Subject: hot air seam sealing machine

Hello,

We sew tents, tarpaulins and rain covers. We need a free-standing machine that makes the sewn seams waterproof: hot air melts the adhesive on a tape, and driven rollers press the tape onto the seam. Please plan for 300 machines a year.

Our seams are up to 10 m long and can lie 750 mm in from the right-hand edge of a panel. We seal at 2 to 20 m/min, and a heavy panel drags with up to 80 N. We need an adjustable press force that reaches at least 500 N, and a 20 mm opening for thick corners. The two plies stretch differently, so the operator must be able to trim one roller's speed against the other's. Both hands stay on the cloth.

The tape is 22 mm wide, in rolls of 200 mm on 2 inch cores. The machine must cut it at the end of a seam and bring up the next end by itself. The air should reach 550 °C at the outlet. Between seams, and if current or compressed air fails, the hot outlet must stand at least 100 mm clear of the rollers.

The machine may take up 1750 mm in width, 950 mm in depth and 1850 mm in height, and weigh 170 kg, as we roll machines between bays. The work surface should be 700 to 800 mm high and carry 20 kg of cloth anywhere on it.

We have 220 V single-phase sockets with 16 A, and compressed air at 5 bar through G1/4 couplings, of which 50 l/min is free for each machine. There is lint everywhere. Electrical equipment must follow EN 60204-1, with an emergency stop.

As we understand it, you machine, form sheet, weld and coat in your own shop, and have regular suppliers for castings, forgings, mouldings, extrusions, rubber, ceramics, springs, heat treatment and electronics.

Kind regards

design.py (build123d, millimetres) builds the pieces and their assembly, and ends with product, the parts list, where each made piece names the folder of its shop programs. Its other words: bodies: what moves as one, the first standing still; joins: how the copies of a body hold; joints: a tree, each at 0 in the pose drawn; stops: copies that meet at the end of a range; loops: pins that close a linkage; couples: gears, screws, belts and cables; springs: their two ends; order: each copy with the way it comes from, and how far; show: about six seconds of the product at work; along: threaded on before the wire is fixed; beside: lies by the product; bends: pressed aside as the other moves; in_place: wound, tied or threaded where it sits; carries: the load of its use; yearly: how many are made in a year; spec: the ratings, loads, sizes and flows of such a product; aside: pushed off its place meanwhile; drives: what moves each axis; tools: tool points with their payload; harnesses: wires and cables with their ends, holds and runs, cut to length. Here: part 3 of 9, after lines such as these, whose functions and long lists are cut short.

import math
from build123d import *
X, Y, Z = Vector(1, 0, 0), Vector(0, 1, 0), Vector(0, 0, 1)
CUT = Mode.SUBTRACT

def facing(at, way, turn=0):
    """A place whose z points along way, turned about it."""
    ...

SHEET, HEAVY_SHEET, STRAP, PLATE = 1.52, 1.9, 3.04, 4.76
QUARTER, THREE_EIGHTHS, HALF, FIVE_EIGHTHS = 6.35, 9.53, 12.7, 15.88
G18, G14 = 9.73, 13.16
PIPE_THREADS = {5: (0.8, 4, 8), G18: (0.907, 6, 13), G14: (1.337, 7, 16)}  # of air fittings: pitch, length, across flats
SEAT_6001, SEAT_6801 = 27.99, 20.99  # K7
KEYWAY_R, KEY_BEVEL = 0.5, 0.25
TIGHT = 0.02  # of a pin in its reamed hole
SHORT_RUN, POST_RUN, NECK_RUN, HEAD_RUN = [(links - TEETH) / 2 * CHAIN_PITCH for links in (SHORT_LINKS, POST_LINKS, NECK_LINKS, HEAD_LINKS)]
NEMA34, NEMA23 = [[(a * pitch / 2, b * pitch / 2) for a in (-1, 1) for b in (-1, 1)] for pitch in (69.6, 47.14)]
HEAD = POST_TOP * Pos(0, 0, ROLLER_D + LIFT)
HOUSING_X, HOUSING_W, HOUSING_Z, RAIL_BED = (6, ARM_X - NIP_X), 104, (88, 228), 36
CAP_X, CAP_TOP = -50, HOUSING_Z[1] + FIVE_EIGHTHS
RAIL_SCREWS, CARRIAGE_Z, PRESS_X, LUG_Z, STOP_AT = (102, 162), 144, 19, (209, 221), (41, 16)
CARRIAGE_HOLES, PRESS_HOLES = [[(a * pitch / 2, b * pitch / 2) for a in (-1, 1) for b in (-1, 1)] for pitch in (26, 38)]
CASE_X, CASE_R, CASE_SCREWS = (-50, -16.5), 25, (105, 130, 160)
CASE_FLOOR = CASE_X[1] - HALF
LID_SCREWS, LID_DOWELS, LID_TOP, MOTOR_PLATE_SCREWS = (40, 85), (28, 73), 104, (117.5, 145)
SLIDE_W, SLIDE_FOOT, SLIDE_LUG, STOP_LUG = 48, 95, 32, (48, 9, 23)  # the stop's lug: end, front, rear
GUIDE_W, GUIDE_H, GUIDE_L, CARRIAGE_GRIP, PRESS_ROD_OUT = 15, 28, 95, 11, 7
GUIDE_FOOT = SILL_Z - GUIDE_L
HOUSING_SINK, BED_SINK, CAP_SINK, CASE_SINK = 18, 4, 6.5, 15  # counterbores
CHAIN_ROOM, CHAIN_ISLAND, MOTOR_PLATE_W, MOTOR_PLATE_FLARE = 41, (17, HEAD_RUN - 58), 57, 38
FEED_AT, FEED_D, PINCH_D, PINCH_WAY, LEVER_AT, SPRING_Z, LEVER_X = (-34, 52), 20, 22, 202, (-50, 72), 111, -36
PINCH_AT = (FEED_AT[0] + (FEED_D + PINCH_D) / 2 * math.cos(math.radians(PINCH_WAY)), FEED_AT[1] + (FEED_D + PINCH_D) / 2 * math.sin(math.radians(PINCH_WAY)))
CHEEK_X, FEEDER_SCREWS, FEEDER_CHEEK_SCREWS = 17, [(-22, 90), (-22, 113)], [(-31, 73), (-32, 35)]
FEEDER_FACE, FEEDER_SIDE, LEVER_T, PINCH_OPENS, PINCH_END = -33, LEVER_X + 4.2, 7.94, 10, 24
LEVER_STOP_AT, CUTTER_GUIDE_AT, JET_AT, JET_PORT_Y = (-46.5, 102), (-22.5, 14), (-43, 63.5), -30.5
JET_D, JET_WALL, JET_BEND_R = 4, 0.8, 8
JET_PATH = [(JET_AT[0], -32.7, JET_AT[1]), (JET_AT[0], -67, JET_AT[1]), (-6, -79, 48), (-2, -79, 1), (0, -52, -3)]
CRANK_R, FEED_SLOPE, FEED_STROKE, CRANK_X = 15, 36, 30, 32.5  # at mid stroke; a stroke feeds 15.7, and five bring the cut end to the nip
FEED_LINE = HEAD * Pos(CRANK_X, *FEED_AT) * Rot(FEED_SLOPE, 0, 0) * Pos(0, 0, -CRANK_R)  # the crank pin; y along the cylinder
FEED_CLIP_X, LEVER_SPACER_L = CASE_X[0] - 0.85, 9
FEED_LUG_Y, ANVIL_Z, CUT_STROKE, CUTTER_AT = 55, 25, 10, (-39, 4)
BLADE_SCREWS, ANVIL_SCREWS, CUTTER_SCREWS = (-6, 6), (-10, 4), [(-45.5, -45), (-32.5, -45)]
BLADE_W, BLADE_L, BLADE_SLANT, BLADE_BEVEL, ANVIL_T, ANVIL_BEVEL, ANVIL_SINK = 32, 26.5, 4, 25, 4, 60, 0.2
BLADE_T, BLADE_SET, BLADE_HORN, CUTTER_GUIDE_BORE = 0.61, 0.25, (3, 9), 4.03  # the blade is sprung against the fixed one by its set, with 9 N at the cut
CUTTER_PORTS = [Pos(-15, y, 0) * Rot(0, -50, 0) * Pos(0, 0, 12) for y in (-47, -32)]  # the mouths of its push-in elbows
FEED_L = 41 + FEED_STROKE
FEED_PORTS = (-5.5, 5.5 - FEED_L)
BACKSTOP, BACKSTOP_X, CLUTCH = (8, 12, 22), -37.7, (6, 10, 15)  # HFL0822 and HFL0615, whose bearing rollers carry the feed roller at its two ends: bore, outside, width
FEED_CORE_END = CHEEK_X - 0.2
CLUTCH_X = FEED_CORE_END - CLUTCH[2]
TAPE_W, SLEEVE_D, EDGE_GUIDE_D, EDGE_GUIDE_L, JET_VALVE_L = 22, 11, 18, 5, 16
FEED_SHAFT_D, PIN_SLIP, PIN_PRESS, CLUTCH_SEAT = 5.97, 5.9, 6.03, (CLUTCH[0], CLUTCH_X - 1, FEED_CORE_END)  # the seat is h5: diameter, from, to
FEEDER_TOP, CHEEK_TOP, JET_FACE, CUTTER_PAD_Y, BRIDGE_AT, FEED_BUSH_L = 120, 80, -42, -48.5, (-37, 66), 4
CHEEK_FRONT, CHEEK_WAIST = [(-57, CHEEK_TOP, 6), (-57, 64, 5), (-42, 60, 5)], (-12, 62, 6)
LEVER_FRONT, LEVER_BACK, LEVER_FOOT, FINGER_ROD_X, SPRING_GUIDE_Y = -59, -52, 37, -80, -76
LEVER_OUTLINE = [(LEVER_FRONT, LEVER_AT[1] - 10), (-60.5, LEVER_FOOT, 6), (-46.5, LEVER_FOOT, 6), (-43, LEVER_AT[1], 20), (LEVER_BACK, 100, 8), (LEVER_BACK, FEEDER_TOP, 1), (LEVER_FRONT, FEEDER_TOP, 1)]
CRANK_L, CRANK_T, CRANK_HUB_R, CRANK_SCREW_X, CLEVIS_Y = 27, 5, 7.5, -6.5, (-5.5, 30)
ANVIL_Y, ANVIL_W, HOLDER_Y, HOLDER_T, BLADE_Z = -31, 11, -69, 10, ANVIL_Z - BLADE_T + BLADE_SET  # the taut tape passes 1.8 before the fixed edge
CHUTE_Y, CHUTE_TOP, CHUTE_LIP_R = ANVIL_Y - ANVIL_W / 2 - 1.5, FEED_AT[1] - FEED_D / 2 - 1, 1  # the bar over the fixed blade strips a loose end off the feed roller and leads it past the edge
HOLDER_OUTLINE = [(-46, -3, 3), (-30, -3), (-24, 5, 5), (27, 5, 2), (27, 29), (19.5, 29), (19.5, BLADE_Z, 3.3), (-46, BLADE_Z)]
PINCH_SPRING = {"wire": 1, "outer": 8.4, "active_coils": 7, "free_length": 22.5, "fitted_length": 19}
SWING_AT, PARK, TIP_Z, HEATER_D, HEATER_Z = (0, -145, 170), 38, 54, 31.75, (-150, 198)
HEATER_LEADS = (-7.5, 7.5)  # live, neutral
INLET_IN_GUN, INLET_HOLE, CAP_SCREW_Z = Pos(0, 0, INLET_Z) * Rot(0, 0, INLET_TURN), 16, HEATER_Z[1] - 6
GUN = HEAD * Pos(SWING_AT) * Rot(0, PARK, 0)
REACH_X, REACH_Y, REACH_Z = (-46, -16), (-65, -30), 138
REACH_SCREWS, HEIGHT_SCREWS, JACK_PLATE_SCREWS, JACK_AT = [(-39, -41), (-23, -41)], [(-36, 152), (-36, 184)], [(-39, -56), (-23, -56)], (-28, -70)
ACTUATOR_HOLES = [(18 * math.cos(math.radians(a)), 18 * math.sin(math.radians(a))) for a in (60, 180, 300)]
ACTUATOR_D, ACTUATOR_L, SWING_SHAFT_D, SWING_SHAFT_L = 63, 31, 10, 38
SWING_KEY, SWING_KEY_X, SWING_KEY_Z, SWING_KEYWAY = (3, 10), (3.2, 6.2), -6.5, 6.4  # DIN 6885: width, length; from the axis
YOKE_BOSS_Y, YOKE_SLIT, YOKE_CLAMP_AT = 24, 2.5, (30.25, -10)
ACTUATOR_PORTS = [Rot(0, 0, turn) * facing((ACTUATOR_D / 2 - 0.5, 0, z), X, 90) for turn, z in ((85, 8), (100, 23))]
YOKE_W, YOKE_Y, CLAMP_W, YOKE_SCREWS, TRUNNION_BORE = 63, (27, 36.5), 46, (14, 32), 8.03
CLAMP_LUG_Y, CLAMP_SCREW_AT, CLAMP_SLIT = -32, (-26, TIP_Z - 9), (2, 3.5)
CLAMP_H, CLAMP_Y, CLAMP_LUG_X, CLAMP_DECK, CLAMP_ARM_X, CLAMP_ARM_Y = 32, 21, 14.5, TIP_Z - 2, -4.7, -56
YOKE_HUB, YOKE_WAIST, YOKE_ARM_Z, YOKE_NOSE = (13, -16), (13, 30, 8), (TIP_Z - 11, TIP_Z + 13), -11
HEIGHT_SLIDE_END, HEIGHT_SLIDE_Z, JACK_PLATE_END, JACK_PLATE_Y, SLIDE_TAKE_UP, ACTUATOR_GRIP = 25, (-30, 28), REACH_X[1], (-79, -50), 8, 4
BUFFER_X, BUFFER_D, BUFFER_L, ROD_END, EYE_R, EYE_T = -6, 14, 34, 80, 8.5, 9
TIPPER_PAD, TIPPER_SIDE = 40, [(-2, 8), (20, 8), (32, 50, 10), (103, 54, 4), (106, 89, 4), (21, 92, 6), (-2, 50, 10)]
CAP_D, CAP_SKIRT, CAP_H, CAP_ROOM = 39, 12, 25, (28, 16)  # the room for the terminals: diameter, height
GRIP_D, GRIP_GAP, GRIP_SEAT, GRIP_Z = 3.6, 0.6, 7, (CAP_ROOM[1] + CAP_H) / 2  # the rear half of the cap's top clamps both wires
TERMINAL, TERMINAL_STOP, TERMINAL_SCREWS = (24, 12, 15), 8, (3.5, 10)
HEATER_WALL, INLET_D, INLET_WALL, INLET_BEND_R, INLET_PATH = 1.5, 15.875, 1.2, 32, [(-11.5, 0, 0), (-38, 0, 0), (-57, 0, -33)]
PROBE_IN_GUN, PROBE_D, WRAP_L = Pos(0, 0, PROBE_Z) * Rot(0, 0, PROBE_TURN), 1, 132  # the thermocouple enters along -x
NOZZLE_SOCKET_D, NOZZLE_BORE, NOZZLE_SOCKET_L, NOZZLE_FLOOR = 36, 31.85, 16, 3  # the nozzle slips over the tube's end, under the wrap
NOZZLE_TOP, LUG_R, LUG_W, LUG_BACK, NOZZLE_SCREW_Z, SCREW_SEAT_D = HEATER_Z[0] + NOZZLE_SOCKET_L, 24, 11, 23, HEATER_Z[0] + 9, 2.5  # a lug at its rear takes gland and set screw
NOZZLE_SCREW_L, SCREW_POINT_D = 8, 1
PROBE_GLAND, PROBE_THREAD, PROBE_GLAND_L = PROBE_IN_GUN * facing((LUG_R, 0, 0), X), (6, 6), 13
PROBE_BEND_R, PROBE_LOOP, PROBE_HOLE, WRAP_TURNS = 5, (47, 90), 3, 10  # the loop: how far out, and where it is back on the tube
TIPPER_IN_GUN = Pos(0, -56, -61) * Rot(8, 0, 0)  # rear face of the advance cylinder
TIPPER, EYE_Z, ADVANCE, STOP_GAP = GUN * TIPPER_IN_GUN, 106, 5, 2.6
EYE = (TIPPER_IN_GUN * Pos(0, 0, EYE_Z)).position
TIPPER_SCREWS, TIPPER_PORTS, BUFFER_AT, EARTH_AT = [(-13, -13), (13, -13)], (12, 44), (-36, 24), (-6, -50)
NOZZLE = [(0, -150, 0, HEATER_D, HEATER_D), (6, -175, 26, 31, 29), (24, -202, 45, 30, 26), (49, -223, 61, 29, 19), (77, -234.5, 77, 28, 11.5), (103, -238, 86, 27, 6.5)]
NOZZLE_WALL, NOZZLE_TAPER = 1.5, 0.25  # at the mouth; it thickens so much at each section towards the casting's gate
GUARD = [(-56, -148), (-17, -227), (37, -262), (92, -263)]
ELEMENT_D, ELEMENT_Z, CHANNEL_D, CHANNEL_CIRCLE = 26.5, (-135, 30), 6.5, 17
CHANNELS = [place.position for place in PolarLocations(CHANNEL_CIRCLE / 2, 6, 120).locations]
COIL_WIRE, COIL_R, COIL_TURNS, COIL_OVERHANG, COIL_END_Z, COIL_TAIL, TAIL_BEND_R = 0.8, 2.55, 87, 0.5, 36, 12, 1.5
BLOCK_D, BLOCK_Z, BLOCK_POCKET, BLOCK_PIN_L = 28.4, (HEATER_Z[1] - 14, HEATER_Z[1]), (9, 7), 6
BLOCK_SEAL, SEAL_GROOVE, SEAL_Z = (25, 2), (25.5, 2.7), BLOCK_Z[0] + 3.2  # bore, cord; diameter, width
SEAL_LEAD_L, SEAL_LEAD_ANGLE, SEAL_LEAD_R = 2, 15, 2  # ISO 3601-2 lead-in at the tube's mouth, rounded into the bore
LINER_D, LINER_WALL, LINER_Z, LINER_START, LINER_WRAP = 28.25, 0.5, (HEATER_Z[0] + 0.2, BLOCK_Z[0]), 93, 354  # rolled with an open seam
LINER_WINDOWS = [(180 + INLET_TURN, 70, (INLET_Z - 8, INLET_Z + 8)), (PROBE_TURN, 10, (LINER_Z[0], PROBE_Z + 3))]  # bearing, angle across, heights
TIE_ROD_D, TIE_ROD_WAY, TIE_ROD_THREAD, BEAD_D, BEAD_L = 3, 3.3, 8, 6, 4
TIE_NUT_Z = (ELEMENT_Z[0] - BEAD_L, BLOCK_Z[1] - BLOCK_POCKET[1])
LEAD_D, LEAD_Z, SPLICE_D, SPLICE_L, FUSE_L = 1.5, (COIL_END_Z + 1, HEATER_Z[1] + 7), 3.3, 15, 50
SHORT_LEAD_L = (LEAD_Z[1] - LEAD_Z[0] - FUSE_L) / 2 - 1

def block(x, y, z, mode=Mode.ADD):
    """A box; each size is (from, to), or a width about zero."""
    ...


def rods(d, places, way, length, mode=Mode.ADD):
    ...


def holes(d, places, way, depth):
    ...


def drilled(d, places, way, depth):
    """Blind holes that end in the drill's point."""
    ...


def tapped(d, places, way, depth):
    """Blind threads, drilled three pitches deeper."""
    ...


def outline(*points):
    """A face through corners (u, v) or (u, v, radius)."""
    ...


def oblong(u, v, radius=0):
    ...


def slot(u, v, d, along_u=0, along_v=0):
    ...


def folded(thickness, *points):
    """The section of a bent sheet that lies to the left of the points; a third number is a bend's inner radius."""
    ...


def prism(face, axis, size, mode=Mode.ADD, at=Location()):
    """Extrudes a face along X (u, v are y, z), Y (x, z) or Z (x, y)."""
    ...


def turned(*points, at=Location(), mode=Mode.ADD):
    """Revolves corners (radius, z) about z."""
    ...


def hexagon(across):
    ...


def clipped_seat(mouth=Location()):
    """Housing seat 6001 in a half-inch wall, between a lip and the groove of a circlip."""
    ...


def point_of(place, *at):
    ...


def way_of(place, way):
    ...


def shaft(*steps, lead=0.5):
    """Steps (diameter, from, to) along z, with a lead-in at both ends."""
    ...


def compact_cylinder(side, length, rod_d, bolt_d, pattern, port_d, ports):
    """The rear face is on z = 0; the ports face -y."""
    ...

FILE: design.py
def make_press_throttle():
    with BuildPart() as piece:
        turned((0, -6), (G18 / 2, -6), (G18 / 2, 5), (7.2, 5), (7.2, 20), (5, 20), (5, 24), (2, 24), (2, 28), (4.5, 28), (4.5, 33), (0, 33))
        prism(hexagon(13), Z, (0, 5))
        rods(12.5, [(0, 0, 12.5)], -Y, 24)
        holes(6, [(0, -24, 12.5)], Y, 15)
        holes(3.5, [(0, -24, 12.5)], Y, 24)
        holes(4.2, [(0, 0, -6)], Z, 21)
    return piece.part


def make_reed_switch():
    with BuildPart() as piece:
        block((-1.5, 2.5), 4.4, (0, 22))
    return piece.part


COUPLING_AF, COUPLING_L = 17.462, CAP_TOP - PRESS_ROD_OUT - LUG_Z[1]


def make_rod_coupling():
    with BuildPart() as piece:
        prism(hexagon(COUPLING_AF), Z, (0, COUPLING_L))
        shaft((8, -11, -2.5), (6.2, -2.5, COUPLING_L + 2.5), (8, COUPLING_L + 2.5, COUPLING_L + 11), lead=1)  # M8 at both ends
    return piece.part


GUIDE_RAIL = HEAD * Pos(RAIL_BED, 0, 0)


def rail_section(play):
    return outline(*[(-x - (play if x == 15 else 0), side * (y + play)) for side in (1, -1) for x, y in [(0, 7.5), (5, 7.5), (7, 5.5), (10, 5.5), (12, 7.5), (15, 7.5)][::side]])


def make_guide_rail():
    with BuildPart() as piece:
        prism(rail_section(0), Z, (GUIDE_FOOT, GUIDE_FOOT + GUIDE_L))
        holes(4.5, [(0, 0, z) for z in RAIL_SCREWS], -X, 15)
        holes(7.5, [(-15, 0, z) for z in RAIL_SCREWS], X, 5.3)
    return piece.part


def make_guide_carriage():
    with BuildPart() as piece:
        block((-GUIDE_H, -4.3), 34, 39.4)
        block((-27, -4.3), 33, 61.4)
        prism(rail_section(0.05), Z, 70, CUT)
        holes(4, [(-GUIDE_H, y, z) for y, z in CARRIAGE_HOLES], X, 6)
    return piece.part


def make_press_slide():
    left, seat, (end, front, rear) = CASE_X[1], RAIL_BED - GUIDE_H, STOP_LUG
    with BuildPart() as piece:
        block((left, seat), SLIDE_W, (SLIDE_FOOT, LUG_Z[1]))
        prism(outline((seat, -SLIDE_W / 2), (SLIDE_LUG, -SLIDE_W / 2), (SLIDE_LUG, front), (end, front), (end, rear), (seat, rear)), Z, LUG_Z)
        holes(8, [(PRESS_X, 0, LUG_Z[0])], Z, 12)
        holes(6, [(*STOP_AT, LUG_Z[0])], Z, 12)
        holes(4.5, [(left, y, CARRIAGE_Z + z) for y, z in CARRIAGE_HOLES], X, seat - left)  # square block 15 table
        holes(7.5, [(left, y, CARRIAGE_Z + z) for y, z in CARRIAGE_HOLES], X, seat - left - CARRIAGE_GRIP)
        tapped(6, [(left, 0, z) for z in CASE_SCREWS], X, 14)
    return piece.part


def make_roller_arm():
    left, right = CASE_X
    with BuildPart() as piece:
        prism(slot(0, HEAD_RUN / 2, 2 * CASE_R, along_v=HEAD_RUN), X, CASE_X)
        prism(slot(0, HEAD_RUN / 2, CHAIN_ROOM, along_v=HEAD_RUN), X, (left, CASE_FLOOR), CUT)  # chain room
        prism(slot(0, HEAD_RUN / 2, CHAIN_ISLAND[0], along_v=CHAIN_ISLAND[1]), X, (left, CASE_FLOOR))
        clipped_seat(facing((CASE_FLOOR, 0, 0), X))  # locates the roller both ways
        holes(6.6, [(left, 0, z) for z in CASE_SCREWS], X, right - left)
        holes(11, [(left, 0, z) for z in CASE_SCREWS], X, CASE_SINK)
        tapped(4, [(left, 0, z) for z in LID_SCREWS + MOTOR_PLATE_SCREWS], X, 12)
        drilled(4 - TIGHT, [(left, 0, z) for z in LID_DOWELS], X, 9)
        tapped(4, [(x, -CASE_R, z) for x, z in FEEDER_SCREWS], Y, 10)
    return piece.part


def make_roller_arm_lid():
    with BuildPart() as piece:
        prism(outline((-CASE_R, -CASE_R, CASE_R), (CASE_R, -CASE_R, CASE_R), (CASE_R, LID_TOP), (-CASE_R, LID_TOP)), X, (-QUARTER, 0))
        holes(SEAT_6801, [(0, 0, 0)], -X, 5)  # housing seat 6801
        holes(17, [(0, 0, 0)], -X, QUARTER)
        holes(4.5, [(0, 0, z) for z in LID_SCREWS], -X, QUARTER)
        holes(4 + TIGHT, [(0, 0, z) for z in LID_DOWELS], -X, QUARTER)
    return piece.part


def make_upper_motor_plate():
    half = MOTOR_PLATE_W / 2
    side = [(CASE_R, LID_TOP + 1.5, 0), (CASE_R, HEAD_RUN - MOTOR_PLATE_FLARE, 0), (half, HEAD_RUN - half, 0), (half, HEAD_RUN + half, 4)]
    with BuildPart() as piece:
        prism(outline(*side, *[(-y, z, radius) for y, z, radius in side[::-1]]), X, (-QUARTER, 0))
        holes(38.2, [(0, 0, HEAD_RUN)], -X, QUARTER)  # NEMA 23 mount
        holes(4, [(0, y, HEAD_RUN + z) for y, z in NEMA23], -X, QUARTER)
        for z in MOTOR_PLATE_SCREWS:
            prism(slot(0, z, 4.5, along_v=3.5), X, (-QUARTER, 0), CUT)  # take-up of the head chain
    return piece.part


# ---------------------------------------------------------------- Tape feeder and cutter

def make_feeder_frame():
    left, seat, bar, (guide_x, guide_z) = CASE_X[0], CUTTER_AT[1] + 10, ANVIL_Z + ANVIL_T, CUTTER_GUIDE_AT
    front, boss = CHEEK_FRONT[-1][0], FEED_AT[1] - 9
    with BuildPart() as piece:
        prism(outline((-CASE_R, seat), (-CASE_R, FEEDER_TOP), (FEEDER_FACE, FEEDER_TOP), (FEEDER_FACE, 68, 5), (JET_FACE, 68), (JET_FACE, boss), (FEEDER_FACE, boss, 5),
                      (FEEDER_FACE, seat + 7, 5), (CUTTER_PAD_Y, seat + 7), (CUTTER_PAD_Y, seat)), X, (left, -28))
        prism(outline((-CASE_R, guide_z - 5), (-CASE_R, FEEDER_TOP), (FEEDER_FACE, FEEDER_TOP), (FEEDER_FACE, CHEEK_TOP, 5), *CHEEK_FRONT, (front, guide_z - 5)), X, (FEEDER_SIDE, -CHEEK_X))
        block((left, -28), (-60, 0), (0, seat), CUT)
        block(2 * CHEEK_X, (BRIDGE_AT[0], -CASE_R), (BRIDGE_AT[1], CHEEK_TOP))
        prism(outline((CHUTE_Y, bar, CHUTE_LIP_R), (-CASE_R, bar), (-CASE_R, CHUTE_TOP), (CHUTE_Y, CHUTE_TOP, CHUTE_LIP_R)), X, 2 * CHEEK_X)
        holes(8, [(-CHEEK_X, *FEED_AT)], -X, -CHEEK_X - left)
        holes(BACKSTOP[1] - TIGHT, [(-CHEEK_X, *FEED_AT)], -X, -CHEEK_X - BACKSTOP_X)
        holes(6.2, [(-CHEEK_X, *LEVER_AT)], -X, 16)
        holes(4.5, [(x, -CASE_R, z) for x, z in FEEDER_SCREWS], -Y, 8)
        holes(5, [(LEVER_X, -CASE_R, SPRING_Z)], -Y, 8)
        holes(4 - TIGHT, [(LEVER_X, -CASE_R, LEVER_STOP_AT[1])], -Y, 8)
        holes(CUTTER_GUIDE_BORE, [(guide_x, -CASE_R, guide_z)], -Y, 20)
        tapped(4, [(CHEEK_X, y, z) for y, z in FEEDER_CHEEK_SCREWS], -X, 6.5)
        holes(3, [(x, ANVIL_Y, bar) for x in ANVIL_SCREWS], Z, CHUTE_TOP - bar)
        holes(3, [(x, y, seat) for x, y in CUTTER_SCREWS], Z, 7)
        drilled(JET_D + 0.1, [(JET_AT[0], JET_FACE, JET_AT[1])], Y, JET_PORT_Y - JET_FACE)
        holes(5, [(left, JET_PORT_Y, JET_AT[1])], X, 5)  # M5 port of the tape jet
        drilled(4.2, [(left, JET_PORT_Y, JET_AT[1])], X, 10)
    return piece.part


def make_feeder_cheek():
    tail, low = [point_of(HEAD.inverse() * FEED_LINE, 0, FEED_LUG_Y, z) for z in (-10, 10)], ANVIL_Z + ANVIL_T
    with BuildPart() as piece:
        prism(outline((-CASE_R, CHEEK_TOP), *CHEEK_FRONT, (CHEEK_FRONT[-1][0], low, 1), (-CASE_R, low, 3), *[(p.Y, p.Z, 2) for p in tail], CHEEK_WAIST), X, (0, PLATE))
        holes(8, [(0, *FEED_AT)], X, PLATE)
        holes(6.4, [(0, *LEVER_AT)], X, PLATE)
        holes(4.5, [(0, y, z) for y, z in FEEDER_CHEEK_SCREWS], X, PLATE)
    return piece.part


def make_feeder_lug():
    with BuildPart() as piece:
        block((CHEEK_X + PLATE - CRANK_X, 8), (-7.94, 0), 16)
        holes(8, [(0, 0, 0)], -Y, 8)
    return piece.part


FEED_AXIS, PINCH_AXIS = HEAD * facing((0, *FEED_AT), X), HEAD * facing((0, *PINCH_AT), X)


def make_feed_shaft():
    with BuildPart() as piece:
        shaft((FEED_SHAFT_D, FEED_CLIP_X - 2, FEED_CLIP_X), (5, FEED_CLIP_X, FEED_CLIP_X + 0.8), (FEED_SHAFT_D, FEED_CLIP_X + 0.8, CLUTCH_SEAT[1]),
              CLUTCH_SEAT, (FEED_SHAFT_D, CLUTCH_SEAT[2], CRANK_X + 4))
        prism(oblong((-4, -2.5), 8), Z, (CRANK_X + CRANK_SCREW_X - 2.5, CRANK_X + 4), CUT)  # flat for the crank's set screw
    return piece.part


def make_feed_bush():
    with BuildPart() as piece:
        turned((3, 0), (4, 0), (4, FEED_BUSH_L), (3, FEED_BUSH_L))
    return piece.part


def make_feed_shaft_clip():
    with BuildPart() as piece:
        turned((2.5, 0), (5.5, 0), (5.5, 0.7), (2.5, 0.7))
        block((0, 6), 4.1, 2, CUT)
    return piece.part


def make_feed_clutch():
    bore, outside, wide = CLUTCH
    with BuildPart() as piece:
        sleeve(outside, bore + 0.04, 0, wide)  # drives the roller, and carries its right end on the shaft
    return piece.part


def make_feed_backstop():
    bore, outside, wide = BACKSTOP
    with BuildPart() as piece:
        sleeve(outside, bore + 0.04, 0, wide)  # carries the roller's left end, and holds it while the crank goes back
    return piece.part


def make_feed_roller_core():
    journal, tail, shoulder, seat = BACKSTOP[0] / 2, BACKSTOP_X + 0.1, BACKSTOP_X + BACKSTOP[2] + 0.4, (CLUTCH[1] - TIGHT) / 2
    with BuildPart() as piece:
        turned((3.1, tail), (journal - 0.3, tail), (journal, tail + 0.3), (journal, shoulder), (7, shoulder), (7, FEED_CORE_END), (seat, FEED_CORE_END), (seat, CLUTCH_X - 1), (3.1, CLUTCH_X - 1))
    return piece.part


def make_feed_roller_tread():
    with BuildPart() as piece:
        turned((7, -15), (FEED_D / 2, -15), (FEED_D / 2, 15), (7, 15))
    return piece.part


def make_feed_crank():
    hub = CRANK_HUB_R
    with BuildPart() as piece:
        prism(outline((-5, -CRANK_L, 4), (5, -CRANK_L, 4), (hub, -6, 20), (hub, hub, hub), (-hub, hub, hub), (-hub, -6, 20)), X, CRANK_T)
        rods(2 * hub, [(0, 0, 0)], -X, CRANK_X - CHEEK_X - PLATE - 0.24)
        holes(6, [(CRANK_T / 2, 0, 0)], -X, 14)
        holes(3, [(CRANK_SCREW_X, 0, 0)], -Y, hub)
        prism(slot(0, -CRANK_R - 3.1, 4.1, along_v=7.4), X, 6, CUT)
    return piece.part


FEED_CYLINDER = FEED_LINE * facing((0, FEED_LUG_Y, 0), -Y)
FEED_ELBOWS = [FEED_CYLINDER * facing((-6.5, 0, z), -X, turn) for z, turn in zip(FEED_PORTS, (180, 90))]
JET_VALVE = HEAD * facing((CASE_X[0], JET_PORT_Y, JET_AT[1]), -X)
JET_TEE = JET_VALVE * Pos(0, 0, JET_VALVE_L) * Rot(0, 0, 270)
EDGE_GUIDES = [HEAD * facing((side * (TAPE_W + 0.4 + EDGE_GUIDE_L) / 2, *LEVER_AT), X, 160) for side in (-1, 1)]


def make_feed_cylinder():
    with BuildPart() as piece:
        turned((0, -FEED_L), (5.5, -FEED_L), (5.5, 0), (4, 0), (4, 8), (0, 8))
        for z in FEED_PORTS:
            prism(oblong(13, 12, 2), Z, (z - 5.5, z + 5.5))
        holes(4.1, [(0, 0, 8)], -Z, 18 + FEED_STROKE)
        holes(5, [(-6.5, 0, z) for z in FEED_PORTS], X, 5)
    return piece.part


def make_feed_rod():
    with BuildPart() as piece:
        rods(4, [(0, 0, -10 - FEED_STROKE / 2)], Z, 30 + FEED_STROKE)
    return piece.part


def make_feed_clevis():
    half, (nose, tail) = HALF / 2, CLEVIS_Y
    with BuildPart() as piece:
        prism(outline((nose, -half, 3), (tail, -half), (tail, half), (nose, half, 3)), X, HALF)
        prism(slot(0, 0, 5.4, along_v=32), Z, 14, CUT)
        holes(4 - TIGHT, [(-half, 0, 0)], X, HALF)
        holes(4, [(0, tail, 0)], -Y, 14)
    return piece.part


def make_clevis_pin():
    with BuildPart() as piece:
        shaft((4, 0, 12))
    return piece.part


def make_pinch_lever():
    with BuildPart() as piece:
        prism(outline(*LEVER_OUTLINE), X, LEVER_T)
        holes(8, [(-LEVER_T / 2, *LEVER_AT)], X, LEVER_T)
        holes(6, [(-LEVER_T / 2, *PINCH_AT)], X, LEVER_T)
        prism(slot(0, SPRING_Z, 5.4, along_v=4), Y, (LEVER_FRONT, LEVER_BACK), CUT)
    return piece.part


def make_lever_bush():
    with BuildPart() as piece:
        turned((3.05, 2 * LEVER_X - FEEDER_SIDE), (3.97, 2 * LEVER_X - FEEDER_SIDE), (3.97, FEEDER_SIDE), (3.05, FEEDER_SIDE))
    return piece.part


def make_pinch_pin():
    with BuildPart() as piece:
        shaft((PIN_SLIP, FINGER_ROD_X, LEVER_X - 4), (PIN_PRESS, LEVER_X - 4, PINCH_END))
    return piece.part


def make_pinch_collar():
    with BuildPart() as piece:
        shaft((11, PINCH_END - 7.8, PINCH_END))
        holes(6.1, [(0, 0, PINCH_END)], -Z, 8)
        holes(3, [(0, 0, PINCH_END - 4)], -X, 6)
    return piece.part


def make_pinch_roller():
    with BuildPart() as piece:
        turned((3.1, -16), (PINCH_D / 2, -16, 1), (PINCH_D / 2, 16, 1), (3.1, 16))
    return piece.part


def make_pinch_spacer():
    with BuildPart() as piece:
        turned((3.1, LEVER_X + 4), (5.5, LEVER_X + 4), (5.5, -16.1), (3.1, -16.1))
    return piece.part


def coil_spring(wire, outer, fitted_length, **_):
    turned((outer / 2 - wire, 0), (outer / 2, 0), (outer / 2, fitted_length), (outer / 2 - wire, fitted_length))


def make_pinch_spring():
    with BuildPart() as piece:
        coil_spring(**PINCH_SPRING)
    return piece.part

def make_spring_guide():
    with BuildPart() as piece:
        add(make_cap_screw(5, 50))
    return piece.part


def make_lever_sleeve():
    with BuildPart() as piece:
        sleeve(SLEEVE_D, 6.4, -CHEEK_X, CHEEK_X)
    return piece.part


def make_edge_guide():
    with BuildPart() as piece:
        sleeve(EDGE_GUIDE_D, SLEEVE_D + 0.1, -EDGE_GUIDE_L / 2, EDGE_GUIDE_L / 2)  # a pair centres tape up to 24 wide as it enters the feeder
        holes(3, [(0, 0, 0)], X, EDGE_GUIDE_D / 2)
    return piece.part


def make_lever_spacer():
    with BuildPart() as piece:
        turned((3.2, 0), (7, 0), (7, 5), (5, 5), (5, LEVER_SPACER_L), (3.2, LEVER_SPACER_L))
    return piece.part


def bent_pipe(d, wall, radius, *points):
    path = Wire.make_polygon(points, close=False)
    with BuildLine(mode=Mode.PRIVATE) as line:
        FilletPolyline(*points, radius=radius)
    mouth = Plane(points[0], z_dir=path % 0)
    sweep(Face(Wire.make_circle(d / 2, mouth), [Wire.make_circle(d / 2 - wall, mouth)] if wall else []), line.wire())


def make_tape_jet_pipe():
    with BuildPart() as piece:
        bent_pipe(JET_D, JET_WALL, JET_BEND_R, *JET_PATH)
    return piece.part


def make_jet_valve():
    _, thread_l, _ = PIPE_THREADS[5]
    with BuildPart() as piece:
        rods(5, [(0, 0, 0)], -Z, thread_l)
        prism(oblong(10, 10, 1), Z, (0, JET_VALVE_L))  # set to 15 l/min
        turned((0, 5), (3.5, 5), (3.5, 8), (1.5, 8), (1.5, 12), (3, 12), (3, 16), (0, 16), at=facing((0, 0, JET_VALVE_L / 2), -X))
        holes(5, [(0, 0, JET_VALVE_L)], -Z, thread_l + 1)
        holes(1.5, [(0, 0, JET_VALVE_L)], -Z, JET_VALVE_L + thread_l)
    return piece.part


def anvil_holes():
    """Sunk so far that the moving blade passes the screws' heads."""
    for x in ANVIL_SCREWS:
        turned((0, -1), (4.36 + ANVIL_SINK, -1), (1.7, 1.66 + ANVIL_SINK), (1.7, ANVIL_T + 1), (0, ANVIL_T + 1), at=Pos(x, 0, 0), mode=CUT)


def make_fixed_blade():
    half = ANVIL_W / 2
    with BuildPart() as piece:
        prism(outline((-half, 0), (half, 0), (half, ANVIL_T), (ANVIL_T / math.tan(math.radians(ANVIL_BEVEL)) - half, ANVIL_T)), X, BLADE_W)
        anvil_holes()
    return piece.part


def make_moving_blade():
    rise, left, (horn_w, horn_l) = 6 * math.tan(math.radians(BLADE_BEVEL)), -BLADE_W / 2, BLADE_HORN
    with BuildPart() as piece:
        prism(oblong(BLADE_W, (-5, BLADE_L + 4), 1), Z, (0, BLADE_T))
        prism(outline((0, BLADE_T), (-6, BLADE_T - rise), (8, BLADE_T - rise), (8, BLADE_T)), X, 40, CUT, Pos(0, BLADE_L, 0) * Rot(0, 0, -BLADE_SLANT))  # slanted, bevelled edge
        prism(oblong((left, left + horn_w), (0, BLADE_L + horn_l), 1), Z, (0, BLADE_T))  # stays under the fixed blade, beside the tape, and leads the edge on
        holes(3.4, [(x, 0, 0) for x in BLADE_SCREWS], Z, BLADE_T)
    return piece.part


def make_blade_holder():
    front = -HOLDER_T / 2
    with BuildPart() as piece:
        prism(outline(*HOLDER_OUTLINE), Y, HOLDER_T)
        holes(3.4, [(CUTTER_AT[0], front, CUTTER_AT[1])], Y, HOLDER_T)
        holes(4 - TIGHT, [(CUTTER_GUIDE_AT[0], front, CUTTER_GUIDE_AT[1])], Y, HOLDER_T)
        tapped(3, [(x, 0, BLADE_Z) for x in BLADE_SCREWS], -Z, 9)
    return piece.part


CUTTER = HEAD * Pos(CUTTER_AT[0], 0, CUTTER_AT[1])


def make_cutter_cylinder():
    with BuildPart() as piece:
        prism(oblong(20, 20, 1), Y, (-53, -CASE_R - 0.5))
        holes(6.1, [(0, -53, 0)], Y, 10 + CUT_STROKE)
        holes(3.4, [(x - CUTTER_AT[0], y, -10) for x, y in CUTTER_SCREWS], Z, 20)
        for mouth in CUTTER_PORTS:
            rods(9, [(-10, mouth.position.Y, 0)], -X, 10)
            turned((0, -12), (4, -12), (4, 0), (2, 0), (2, -7), (0, -7), at=mouth)
    return piece.part


def make_cutter_rod():
    with BuildPart() as piece:
        rods(6, [(0, -64, 0)], Y, 21)
        holes(3, [(0, -64, 0)], Y, 8)
    return piece.part


# ---------------------------------------------------------------- Swing unit and hot air gun

def make_reach_slide():
    with BuildPart() as piece:
        block(REACH_X, REACH_Y, (REACH_Z, HOUSING_Z[1]))
        tapped(6, [(x, y, HOUSING_Z[1]) for x, y in REACH_SCREWS], -Z, 16)
        tapped(6, [(x, REACH_Y[0], z) for x, z in HEIGHT_SCREWS], Y, 13)
        tapped(4, [(x, y, REACH_Z) for x, y in JACK_PLATE_SCREWS], Z, 7)
    return piece.part


def make_height_slide():
    low, top = HEIGHT_SLIDE_Z
    with BuildPart() as piece:
        prism(outline((REACH_X[0], low), (HEIGHT_SLIDE_END, low, 24), (HEIGHT_SLIDE_END, top, 24), (REACH_X[0], top)), Z, (-THREE_EIGHTHS, 0))
        holes(5.5, [(x, y, 0) for x, y in ACTUATOR_HOLES], -Z, THREE_EIGHTHS)
        holes(9.5, [(x, y, -ACTUATOR_GRIP) for x, y in ACTUATOR_HOLES], -Z, 6)
        for x, z in HEIGHT_SCREWS:
            prism(slot(x, z - SWING_AT[2], 6.6, along_v=SLIDE_TAKE_UP), Z, (-THREE_EIGHTHS, 0), CUT)
    return piece.part


def make_jack_plate():
    with BuildPart() as piece:
        block((REACH_X[0], JACK_PLATE_END), JACK_PLATE_Y, (-QUARTER, 0))
        holes(4.5, [(x, y, 0) for x, y in JACK_PLATE_SCREWS], -Z, QUARTER)
        holes(4, [(*JACK_AT, 0)], -Z, QUARTER)
    return piece.part


def make_swing_actuator():
    rim, seam, bore, nose = ACTUATOR_D / 2, ACTUATOR_L / 2, SWING_SHAFT_D / 2 + 0.05, ACTUATOR_L + 2
    with BuildPart() as piece:
        turned((0, 0), (rim, 0), (rim, seam - 0.5), (rim - 1, seam), (rim, seam + 0.5), (rim, ACTUATOR_L, 2), (12.5, ACTUATOR_L), (12.5, nose), (bore, nose), (bore, 8), (0, 8))
        holes(5, [(x, y, 0) for x, y in ACTUATOR_HOLES], Z, 10)
        for port in ACTUATOR_PORTS:
            turned((0, -6), (2.5, -6), (2.5, 0), (5.5, 0), (5.5, 1), (0, 1), at=port, mode=CUT)
    return piece.part


SWING_SHAFT = GUN * facing((0, YOKE_BOSS_Y, 0), -Y, 90)


def swing_key_outline():
    wide, length = SWING_KEY
    return slot(0, SWING_KEY_Z, wide, along_v=length - wide)


def make_swing_shaft():
    with BuildPart() as piece:
        shaft((SWING_SHAFT_D, -SWING_SHAFT_L, 0))
        prism(swing_key_outline(), X, SWING_KEY_X, CUT)
    return piece.part


def make_swing_key():
    with BuildPart() as piece:
        prism(swing_key_outline(), X, SWING_KEY_X)
        chamfer(piece.edges().group_by(Axis.X)[-1], KEY_BEVEL)
    return piece.part


def make_swing_yoke():
    half, middle, (hub, foot), (low, top) = YOKE_W / 2, sum(YOKE_Y) / 2, YOKE_HUB, YOKE_ARM_Z
    with BuildPart() as piece:
        prism(outline((-hub, foot), (hub, foot), YOKE_WAIST, (half, low), (half, top), (-half, top), (-half, 4)), Y, YOKE_Y)
        for x in ((-half, -CLAMP_W / 2 - 0.2), (CLAMP_W / 2 + 0.2, half)):
            prism(outline((YOKE_NOSE, low, 10), (YOKE_Y[0], low), (YOKE_Y[0], top), (YOKE_NOSE, top, 10)), X, x)
        holes(TRUNNION_BORE, [(-half, 0, TIP_Z)], X, YOKE_W)
        prism(outline((-hub, foot), (hub, foot), (hub, hub, 6), (-hub, hub, 6)), Y, (YOKE_BOSS_Y, YOKE_Y[0]))  # keyed clamp hub
        holes(SWING_SHAFT_D, [(0, YOKE_Y[1], 0)], -Y, YOKE_Y[1] - YOKE_BOSS_Y)
        prism(oblong(SWING_KEY[0], (0, SWING_KEYWAY), KEYWAY_R), Y, (YOKE_BOSS_Y, YOKE_Y[1]), CUT)
        block(YOKE_SLIT, (YOKE_BOSS_Y, YOKE_Y[1]), (foot, 0), CUT)
        holes(5.5, [(0, *YOKE_CLAMP_AT)], X, hub)
        holes(5, [(0, *YOKE_CLAMP_AT)], -X, half)
        tapped(4, [(-half, middle, z) for z in YOKE_SCREWS], X, 11)
    return piece.part


def make_heater_clamp():
    low, half, (slit, _), (screw_y, screw_z) = TIP_Z - CLAMP_H / 2, CLAMP_W / 2, CLAMP_SLIT, CLAMP_SCREW_AT
    lug, front, nose = CLAMP_LUG_X, -CLAMP_Y, EYE.Y - 8
    body = [(half, front, 5), (half, CLAMP_Y, 10), (-half, CLAMP_Y, 10), (-half, front, 5)]
    arm = [(-lug, CLAMP_ARM_Y - 6), (CLAMP_ARM_X, CLAMP_ARM_Y - 6), (CLAMP_ARM_X, CLAMP_ARM_Y, 3.3), (slit, CLAMP_ARM_Y)]
    with BuildPart() as piece:
        prism(outline(*body), Z, (low, low + CLAMP_H))
        prism(outline((lug, CLAMP_LUG_Y), (lug, front, 3.3), *body, (-lug, front, 3.3), (-lug, CLAMP_LUG_Y)), Z, (low, CLAMP_DECK))
        prism(outline((-lug, front), *arm, (slit, front)), Z, (low, CLAMP_DECK))
        prism(outline((front, low), (front, CLAMP_DECK), (nose, CLAMP_DECK, 5), (nose, low, 5)), X, (-lug, CLAMP_ARM_X))
        holes(HEATER_D, [(0, 0, low)], Z, CLAMP_H)
        block(CLAMP_SLIT, (CLAMP_LUG_Y, 0), (low, low + CLAMP_H), CUT)
        holes(5, [(slit, screw_y, screw_z)], -X, 17)
        holes(5.5, [(slit, screw_y, screw_z)], X, 13)
        holes(9.5, [(lug, screw_y, screw_z)], X, 4)
        holes(5, [(BUFFER_X, BUFFER_AT[0], low)], Z, CLAMP_DECK - low)
        holes(4, [(*EARTH_AT, low)], Z, CLAMP_DECK - low)
        holes(5, [(-lug, EYE.Y, EYE.Z)], X, 10)
        holes(6, [(-half, 0, TIP_Z)], X, CLAMP_W)
    return piece.part


def make_heater_tube():
    (low, top), outside, bore = HEATER_Z, HEATER_D / 2, HEATER_D / 2 - HEATER_WALL
    mouth = bore + SEAL_LEAD_L * math.tan(math.radians(SEAL_LEAD_ANGLE))
    with BuildPart() as piece:
        turned((bore, low), (outside, low), (outside, top), (mouth, top), (bore, top - SEAL_LEAD_L, SEAL_LEAD_R))
        holes(INLET_HOLE, [INLET_IN_GUN.position], way_of(INLET_IN_GUN, -X), HEATER_D)
        holes(3, [(0, -HEATER_D, CAP_SCREW_Z)], Y, 2 * HEATER_D)
        holes(PROBE_HOLE, [PROBE_IN_GUN.position], way_of(PROBE_IN_GUN, X), HEATER_D)
        holes(SCREW_SEAT_D, [(0, 0, NOZZLE_SCREW_Z)], Y, HEATER_D)  # takes the point of the nozzle's screw, which squares the slot to the nip
    return piece.part


def make_thermocouple():
    skin, pot, (out, back) = HEATER_D / 2 + PROBE_D / 2 + 0.05, WRAP_L - 4, PROBE_LOOP
    with BuildPart() as piece:
        bent_pipe(PROBE_D, 0, PROBE_BEND_R, (4, 0, 0), (out, 0, 0), (skin, 0, back), (skin, 0, pot + 1))  # straight through its gland; the wrap's last turns hold the cold end
        rods(4, [(skin + 1.5, 0, pot)], Z, 14)
    return piece.part


def make_thermocouple_gland():
    d, length = PROBE_THREAD
    with BuildPart() as piece:
        turned(*shank(d, length), (d / 2, PROBE_GLAND_L), (0, PROBE_GLAND_L))
        for heights in ((0, 4), (5.5, PROBE_GLAND_L)):
            prism(hexagon(8), Z, heights)
        holes(PROBE_D, [(0, 0, -length)], Z, length + PROBE_GLAND_L)  # as tightened
    return piece.part


def make_nozzle_screw():
    with BuildPart() as piece:
        turned((0, -NOZZLE_SCREW_L), (SCREW_POINT_D / 2, -NOZZLE_SCREW_L), (2, 1.5 - NOZZLE_SCREW_L), (2, 0), (0, 0))
        prism(hexagon(2), Z, (-2.5, 0), CUT)
    return piece.part


def make_heater_inlet():
    with BuildPart() as piece:
        bent_pipe(INLET_D, INLET_WALL, INLET_BEND_R, *INLET_PATH)
        holes(HEATER_D - 2 * HEATER_WALL + 0.25, [(0, 0, -INLET_D)], Z, 2 * INLET_D)  # coped, so that the element passes
    return piece.part


def sleeve(outside, bore, low, top):
    turned((bore / 2, low), (outside / 2, low), (outside / 2, top), (bore / 2, top))


def flattened_round(wide, thick):
    """The outline of a pressed tube: two half rounds between parallel sides, or a circle in as many edges."""
    radius, flat = thick / 2, (wide - thick) / 2
    x = flat or radius / 16
    y = radius if flat else math.sqrt(radius**2 - x**2)
    edges = []
    for side in (1, -1):
        start, corner, finish = [Vector(side * u, side * v) for u, v in ((x, -y), (x, y), (-x, y))]
        edges += [Edge.make_three_point_arc(start, (side * wide / 2, 0), corner), Edge.make_line(corner, finish) if flat else Edge.make_three_point_arc(corner, (0, side * radius), finish)]
    return Wire(edges)


def nozzle_sections(grow, taper=0, past=0):
    """The nozzle's outer sections, grown on all sides, and by taper more at each step from the mouth; past runs them out beyond its ends."""
    mouth, sections = len(NOZZLE) - 1, []
    for k, (y, z, slope, wide, thick) in enumerate(NOZZLE):
        by, shift = grow + taper * (mouth - k), {0: past, mouth: -past}.get(k, 0)
        sections.append(flattened_round(wide + 2 * by, thick + 2 * by).moved(Pos(0, y, z) * Rot(slope, 0, 0) * Pos(0, 0, shift)))
    return sections


def nozzle_body(grow, taper=0, past=0):
    return Solid.make_loft(nozzle_sections(grow, taper, past))


def nozzle_lug(grow=0):
    half, root = LUG_W / 2 + grow, NOZZLE_SOCKET_D / 2 - 2
    pad = [point_of(PROBE_IN_GUN, x, y, 0) for x, y in ((LUG_R + grow, -half), (LUG_R + grow, half), (root, half))]
    corner = pad[0] + (pad[1] - pad[0]) * ((LUG_BACK + grow - pad[0].Y) / (pad[1].Y - pad[0].Y))
    return outline((half, root), (half, LUG_BACK + grow), *[(p.X, p.Y) for p in (corner, *pad[1:])])


def nozzle_socket(bore):
    seat, outside = HEATER_Z[0], NOZZLE_SOCKET_D / 2
    with BuildPart(mode=Mode.PRIVATE) as socket:
        rods(2 * outside, [(0, 0, seat - NOZZLE_FLOOR)], Z, NOZZLE_FLOOR + NOZZLE_SOCKET_L)
        prism(nozzle_lug(), Z, (seat - NOZZLE_FLOOR, NOZZLE_TOP))
        holes(bore, [(0, 0, seat)], Z, NOZZLE_SOCKET_L)
        holes(HEATER_D - 2 * HEATER_WALL, [(0, 0, seat)], -Z, NOZZLE_FLOOR)
    return socket.part


def make_nozzle():
    with BuildPart() as piece:
        add(nozzle_body(0))
        add(nozzle_socket(NOZZLE_BORE))
        add(nozzle_body(-NOZZLE_WALL, -NOZZLE_TAPER, past=0.2), mode=CUT)  # tube and liner stand on the thick rim
        holes(PROBE_THREAD[0], [PROBE_IN_GUN.position], way_of(PROBE_IN_GUN, X), LUG_R)
        holes(4, [(0, 0, NOZZLE_SCREW_Z)], Y, LUG_BACK)
    return piece.part


def make_heater_wrap():
    top, bore, (out, back), wide = HEATER_Z[0] + WRAP_L, HEATER_D / 2, PROBE_LOOP, PROBE_D + 0.2
    pitch = (top - NOZZLE_TOP) / WRAP_TURNS
    with BuildPart() as piece:
        turned((bore, top), (bore, NOZZLE_TOP), *[(bore + rise, NOZZLE_TOP + pitch * (k + step)) for k in range(WRAP_TURNS) for rise, step in ((1.4, 0), (2.2, 1))])
        prism(outline((out - wide, 0), (out + wide, 0), (bore + wide, back + 1), (bore + wide, WRAP_L), (0, WRAP_L), (0, back), (bore - wide, back)), Y, wide, CUT, PROBE_IN_GUN)
    return piece.part


def make_nozzle_wrap():
    spine = Edge.make_spline([Vector(0, y, z) for y, z, *_ in NOZZLE])
    neck, socket, floor = HEATER_D / 2, NOZZLE_SOCKET_D / 2, HEATER_Z[0] - NOZZLE_FLOOR
    with BuildPart() as piece:
        add(nozzle_body(2.2))
        for k in range(1, 10):  # seams between the turns
            holes(46, [spine @ (k / 11)], spine % (k / 11), 0.8)
        add(nozzle_body(1.4, past=-0.3))
        add(nozzle_body(0.12, past=0.05), mode=CUT)
        block(60, (NOZZLE[-1][0] - 12, 140), (-270, -200), CUT)
        turned((neck + 0.6, floor - 1), (neck + 0.6, floor), (socket, floor), (socket, NOZZLE_TOP), (socket + 1, NOZZLE_TOP), (socket + 1.4, floor - 1, 1))
        holes(NOZZLE_SOCKET_D, [(0, 0, floor)], Z, NOZZLE_TOP - floor)
        prism(nozzle_lug(0.3), Z, (floor, NOZZLE_TOP), CUT)
    return piece.part


def make_heater_liner():
    outside = LINER_D / 2
    with BuildPart() as piece:
        revolve(oblong((outside - LINER_WALL, outside), LINER_Z).moved(Rot(90, LINER_START, 0)), Axis.Z, LINER_WRAP)  # shut in between nozzle and block
        for bearing, across, heights in LINER_WINDOWS:
            revolve(oblong((outside - 2, outside + 1), heights).moved(Rot(90, bearing - across / 2, 0)), Axis.Z, across, mode=CUT)
    return piece.part


def make_element_core():
    low, top = ELEMENT_Z
    with BuildPart() as piece:
        sleeve(ELEMENT_D, TIE_ROD_WAY, low, top)
        holes(CHANNEL_D, [channel + Z * low for channel in CHANNELS], Z, top - low)
    return piece.part


def coil_passes():
    """The wire runs down and up the channels in turn. For each: its middle, and where the wire enters and leaves its turns."""
    stations = [X * HEATER_LEADS[0], *[(a + b) / 2 for a, b in zip(CHANNELS, CHANNELS[1:])], X * HEATER_LEADS[1]]
    low, top, passes = ELEMENT_Z[0] - COIL_OVERHANG, ELEMENT_Z[1] + COIL_OVERHANG, []
    levels = [COIL_END_Z, low, top, low, top, low, COIL_END_Z]
    for k, middle in enumerate(CHANNELS):
        ends = []
        for station, z, side in zip(stations[k:], levels[k:], (1, -1) if k % 2 else (-1, 1)):
            reach = station - middle
            ends.append(middle + reach.normalized().rotate(Axis.Z, side * math.degrees(math.acos(COIL_R / reach.length))) * COIL_R + Z * z)
        passes.append((middle, *ends))
    return passes


def coil_straights():
    """From the live lead's side to the first channel, from each channel to the next, and on to the neutral lead's side."""
    points = [point for _, *ends in coil_passes() for point in ends]
    leads = [Vector(x, 0, COIL_END_Z) for x in HEATER_LEADS]
    first, last = [lead + (point - lead).normalized() * (LEAD_D + COIL_WIRE) / 2 for lead, point in zip(leads, (points[0], points[-1]))]
    points = [first, *points, last]
    return list(zip(points[::2], points[1::2]))


def make_heating_coil():
    half, (first, *crossings, last) = 0.48 * COIL_WIRE, coil_straights()
    with BuildPart() as piece:
        for middle, *ends in coil_passes():
            low, top = sorted(end.Z for end in ends)
            turned((COIL_R - half, low - half), (COIL_R + half, low - half), (COIL_R + half, top + half), (COIL_R - half, top + half), at=Pos(middle))
        for start, finish in crossings:
            rods(COIL_WIRE, [start], (finish - start).normalized(), (finish - start).length)
        for corner, root in (first, last[::-1]):
            bent_pipe(COIL_WIRE, 0, TAIL_BEND_R, root, corner, corner + Z * COIL_TAIL)  # the tails lie along the leads
    return piece.part


def make_element_block():
    (low, top), (pocket_d, pocket_depth), (groove_d, groove_w) = BLOCK_Z, BLOCK_POCKET, SEAL_GROOVE
    groove = (SEAL_Z - groove_w / 2, SEAL_Z + groove_w / 2)
    with BuildPart() as piece:
        shaft((BLOCK_D, low, groove[0]), (groove_d, *groove), (BLOCK_D, groove[1], top))
        holes(TIE_ROD_WAY, [(0, 0, top)], -Z, top - low)
        holes(pocket_d, [(0, 0, top)], -Z, pocket_depth)
        holes(LEAD_D + 0.3, [(x, 0, top) for x in HEATER_LEADS], -Z, top - low)
        for side in (-1, 1):
            holes(3.2, [(0, side * BLOCK_D / 2, CAP_SCREW_Z)], Y * -side, BLOCK_PIN_L)  # the element hangs on the cap's two screws
    return piece.part


def make_element_seal():
    bore, cord = BLOCK_SEAL
    with BuildPart() as piece:
        Torus((bore + cord) / 2, cord / 2)  # keeps the cold air from leaving by the cap
    return piece.part


def make_element_spacer():
    with BuildPart() as piece:
        sleeve(BEAD_D, TIE_ROD_WAY, ELEMENT_Z[1], BLOCK_Z[0])
    return piece.part


def make_element_bead():
    with BuildPart() as piece:
        sleeve(BEAD_D, TIE_ROD_WAY, TIE_NUT_Z[0], ELEMENT_Z[0])  # keeps the nut off the wire
    return piece.part


def make_element_tie_rod():
    with BuildPart() as piece:
        shaft((TIE_ROD_D, TIE_NUT_Z[0] - TIE_ROD_THREAD / 2, TIE_NUT_Z[1] + TIE_ROD_THREAD - 2), lead=0.3)  # M3 at both ends
    return piece.part


def make_neutral_lead():
    with BuildPart() as piece:
        rods(LEAD_D, [(0, 0, 0)], Z, LEAD_Z[1] - LEAD_Z[0])
    return piece.part


def make_live_lead():
    with BuildPart() as piece:
        rods(LEAD_D, [(0, 0, 0)], Z, SHORT_LEAD_L)
    return piece.part


def make_thermal_fuse():
    wire, end = LEAD_D / 2, FUSE_L / 2
    with BuildPart() as piece:
        turned((0, -end), (wire, -end), (wire, -9), (3, -9), (3, 5), (wire, 9), (wire, end), (0, end))
    return piece.part


def make_butt_splice():
    with BuildPart() as piece:
        sleeve(SPLICE_D, LEAD_D, -SPLICE_L / 2, SPLICE_L / 2)  # as crimped
    return piece.part


def make_heater_terminals():
    wide, deep, high = TERMINAL
    with BuildPart() as piece:
        prism(oblong(wide, deep, 2), Z, (0, high))  # takes the element's leads from below, and the wires from above
        holes(LEAD_D, [(x, 0, 0) for x in HEATER_LEADS], Z, LEAD_Z[1] - HEATER_Z[1])
        holes(5, [(x, 0, high) for x in HEATER_LEADS], -Z, high - TERMINAL_STOP)
        holes(3, [(x, 0, TERMINAL_SCREWS[0]) for x in HEATER_LEADS], -Y, deep / 2)
        holes(4, [(x, -deep / 2, TERMINAL_SCREWS[1]) for x in HEATER_LEADS], Y, 2.5)
    return piece.part


def make_heater_cap():
    bore, outside, (room_d, room_h), screw = HEATER_D / 2 + 0.1, CAP_D / 2, CAP_ROOM, CAP_SCREW_Z - HEATER_Z[1]
    with BuildPart() as piece:
        turned((bore, -CAP_SKIRT), (outside, -CAP_SKIRT), (outside, CAP_H, 4), (0, CAP_H), (0, room_h), (room_d / 2, room_h), (room_d / 2, 0), (bore, 0))
        holes(3.4, [(0, -outside, screw)], Y, CAP_D)
        for side in (-1, 1):
            holes(7, [(0, side * (outside - 0.5), screw)], Y * side, 2)
        holes(GRIP_D, [(x, 0, room_h) for x in HEATER_LEADS], Z, CAP_H - room_h)
        block(CAP_D, (-GRIP_GAP / 2, outside), (room_h, CAP_H), CUT)
        tapped(3, [(0, -GRIP_GAP / 2, GRIP_Z)], -Y, 10.5)
    return piece.part


def cord_clamp_blank():
    turned((0, CAP_ROOM[1]), (CAP_D / 2, CAP_ROOM[1]), (CAP_D / 2, CAP_H, 4), (0, CAP_H))


def make_cord_clamp():
    outside, foot = CAP_D / 2, CAP_ROOM[1]
    with BuildPart() as piece:
        cord_clamp_blank()
        holes(GRIP_D, [(x, 0, foot) for x in HEATER_LEADS], Z, CAP_H - foot)
        block(CAP_D, (-outside, GRIP_GAP / 2), (foot, CAP_H), CUT)
        holes(3.4, [(0, 0, GRIP_Z)], Y, outside)
        holes(6, [(0, GRIP_SEAT, GRIP_Z)], Y, outside)
    return piece.part


def make_advance_bracket():
    side, to_plate = -YOKE_W / 2, TIPPER_IN_GUN.inverse()
    with BuildPart() as piece:
        prism(folded(PLATE, (TIPPER_PAD / 2, 0), (side, 0), (side, TIPPER_SIDE[0][1])), Y, (TIPPER_SIDE[0][0], TIPPER_SIDE[1][0]))
        prism(oblong(TIPPER_PAD, TIPPER_PAD, 3), Z, (-PLATE, 0))
        prism(outline(*TIPPER_SIDE), X, (side - PLATE, side))
        holes(5.5, [(x, y, 0) for x, y in TIPPER_SCREWS], -Z, PLATE)
        holes(4.5, [point_of(to_plate, side, sum(YOKE_Y) / 2, z) for z in YOKE_SCREWS], -X, PLATE)
        holes(5.5, [point_of(to_plate, side, *BUFFER_AT)], -X, PLATE)
    return piece.part


def make_advance_stop():
    with BuildPart() as piece:
        shaft((BUFFER_D, 0, BUFFER_L))
        tapped(5, [(0, 0, 0)], Z, 11)
    return piece.part


def make_advance_cylinder():
    with BuildPart() as piece:
        compact_cylinder(39.5, 62, 10, 5, CARRIAGE_HOLES, 5, TIPPER_PORTS)
    return piece.part


def make_advance_rod():
    with BuildPart() as piece:
        rods(10, [(0, 0, 22)], Z, ROD_END - 22)
        holes(6, [(0, 0, ROD_END)], -Z, 12)
    return piece.part


def make_rod_eye():
    seat = ROD_END - EYE_Z
    with BuildPart() as piece:
        shaft((6, seat - 10, seat - 2), (4.6, seat - 2, seat), (12, seat, -5))  # M6
        turned((0, -EYE_R), (EYE_R, -EYE_R, 2), (EYE_R, EYE_R, 7), (0, EYE_R))
        for x in ((-9, -EYE_T / 2), (EYE_T / 2, 9)):
            block(x, 18, (-11, 9), CUT)
        prism(slot(0, 0, 6.1, along_u=0.6), X, 10, CUT)
    return piece.part


def make_throttle():
    with BuildPart() as piece:
        turned((0, -4), (2.5, -4), (2.5, 0), (5, 0), (5, 14), (3.5, 14), (3.5, 17), (1.5, 17), (1.5, 22), (3, 22), (3, 27), (0, 27))
        rods(9.5, [(0, 0, 8)], -Y, 20)
        holes(4, [(0, -20, 8)], Y, 12)
    return piece.part


def guard_corners():
    tab = [point_of(TIPPER_IN_GUN, 0, y, -PLATE - SHEET) for y in (-8, 11)]
    return [*((p.Y, p.Z) for p in tab), *GUARD]
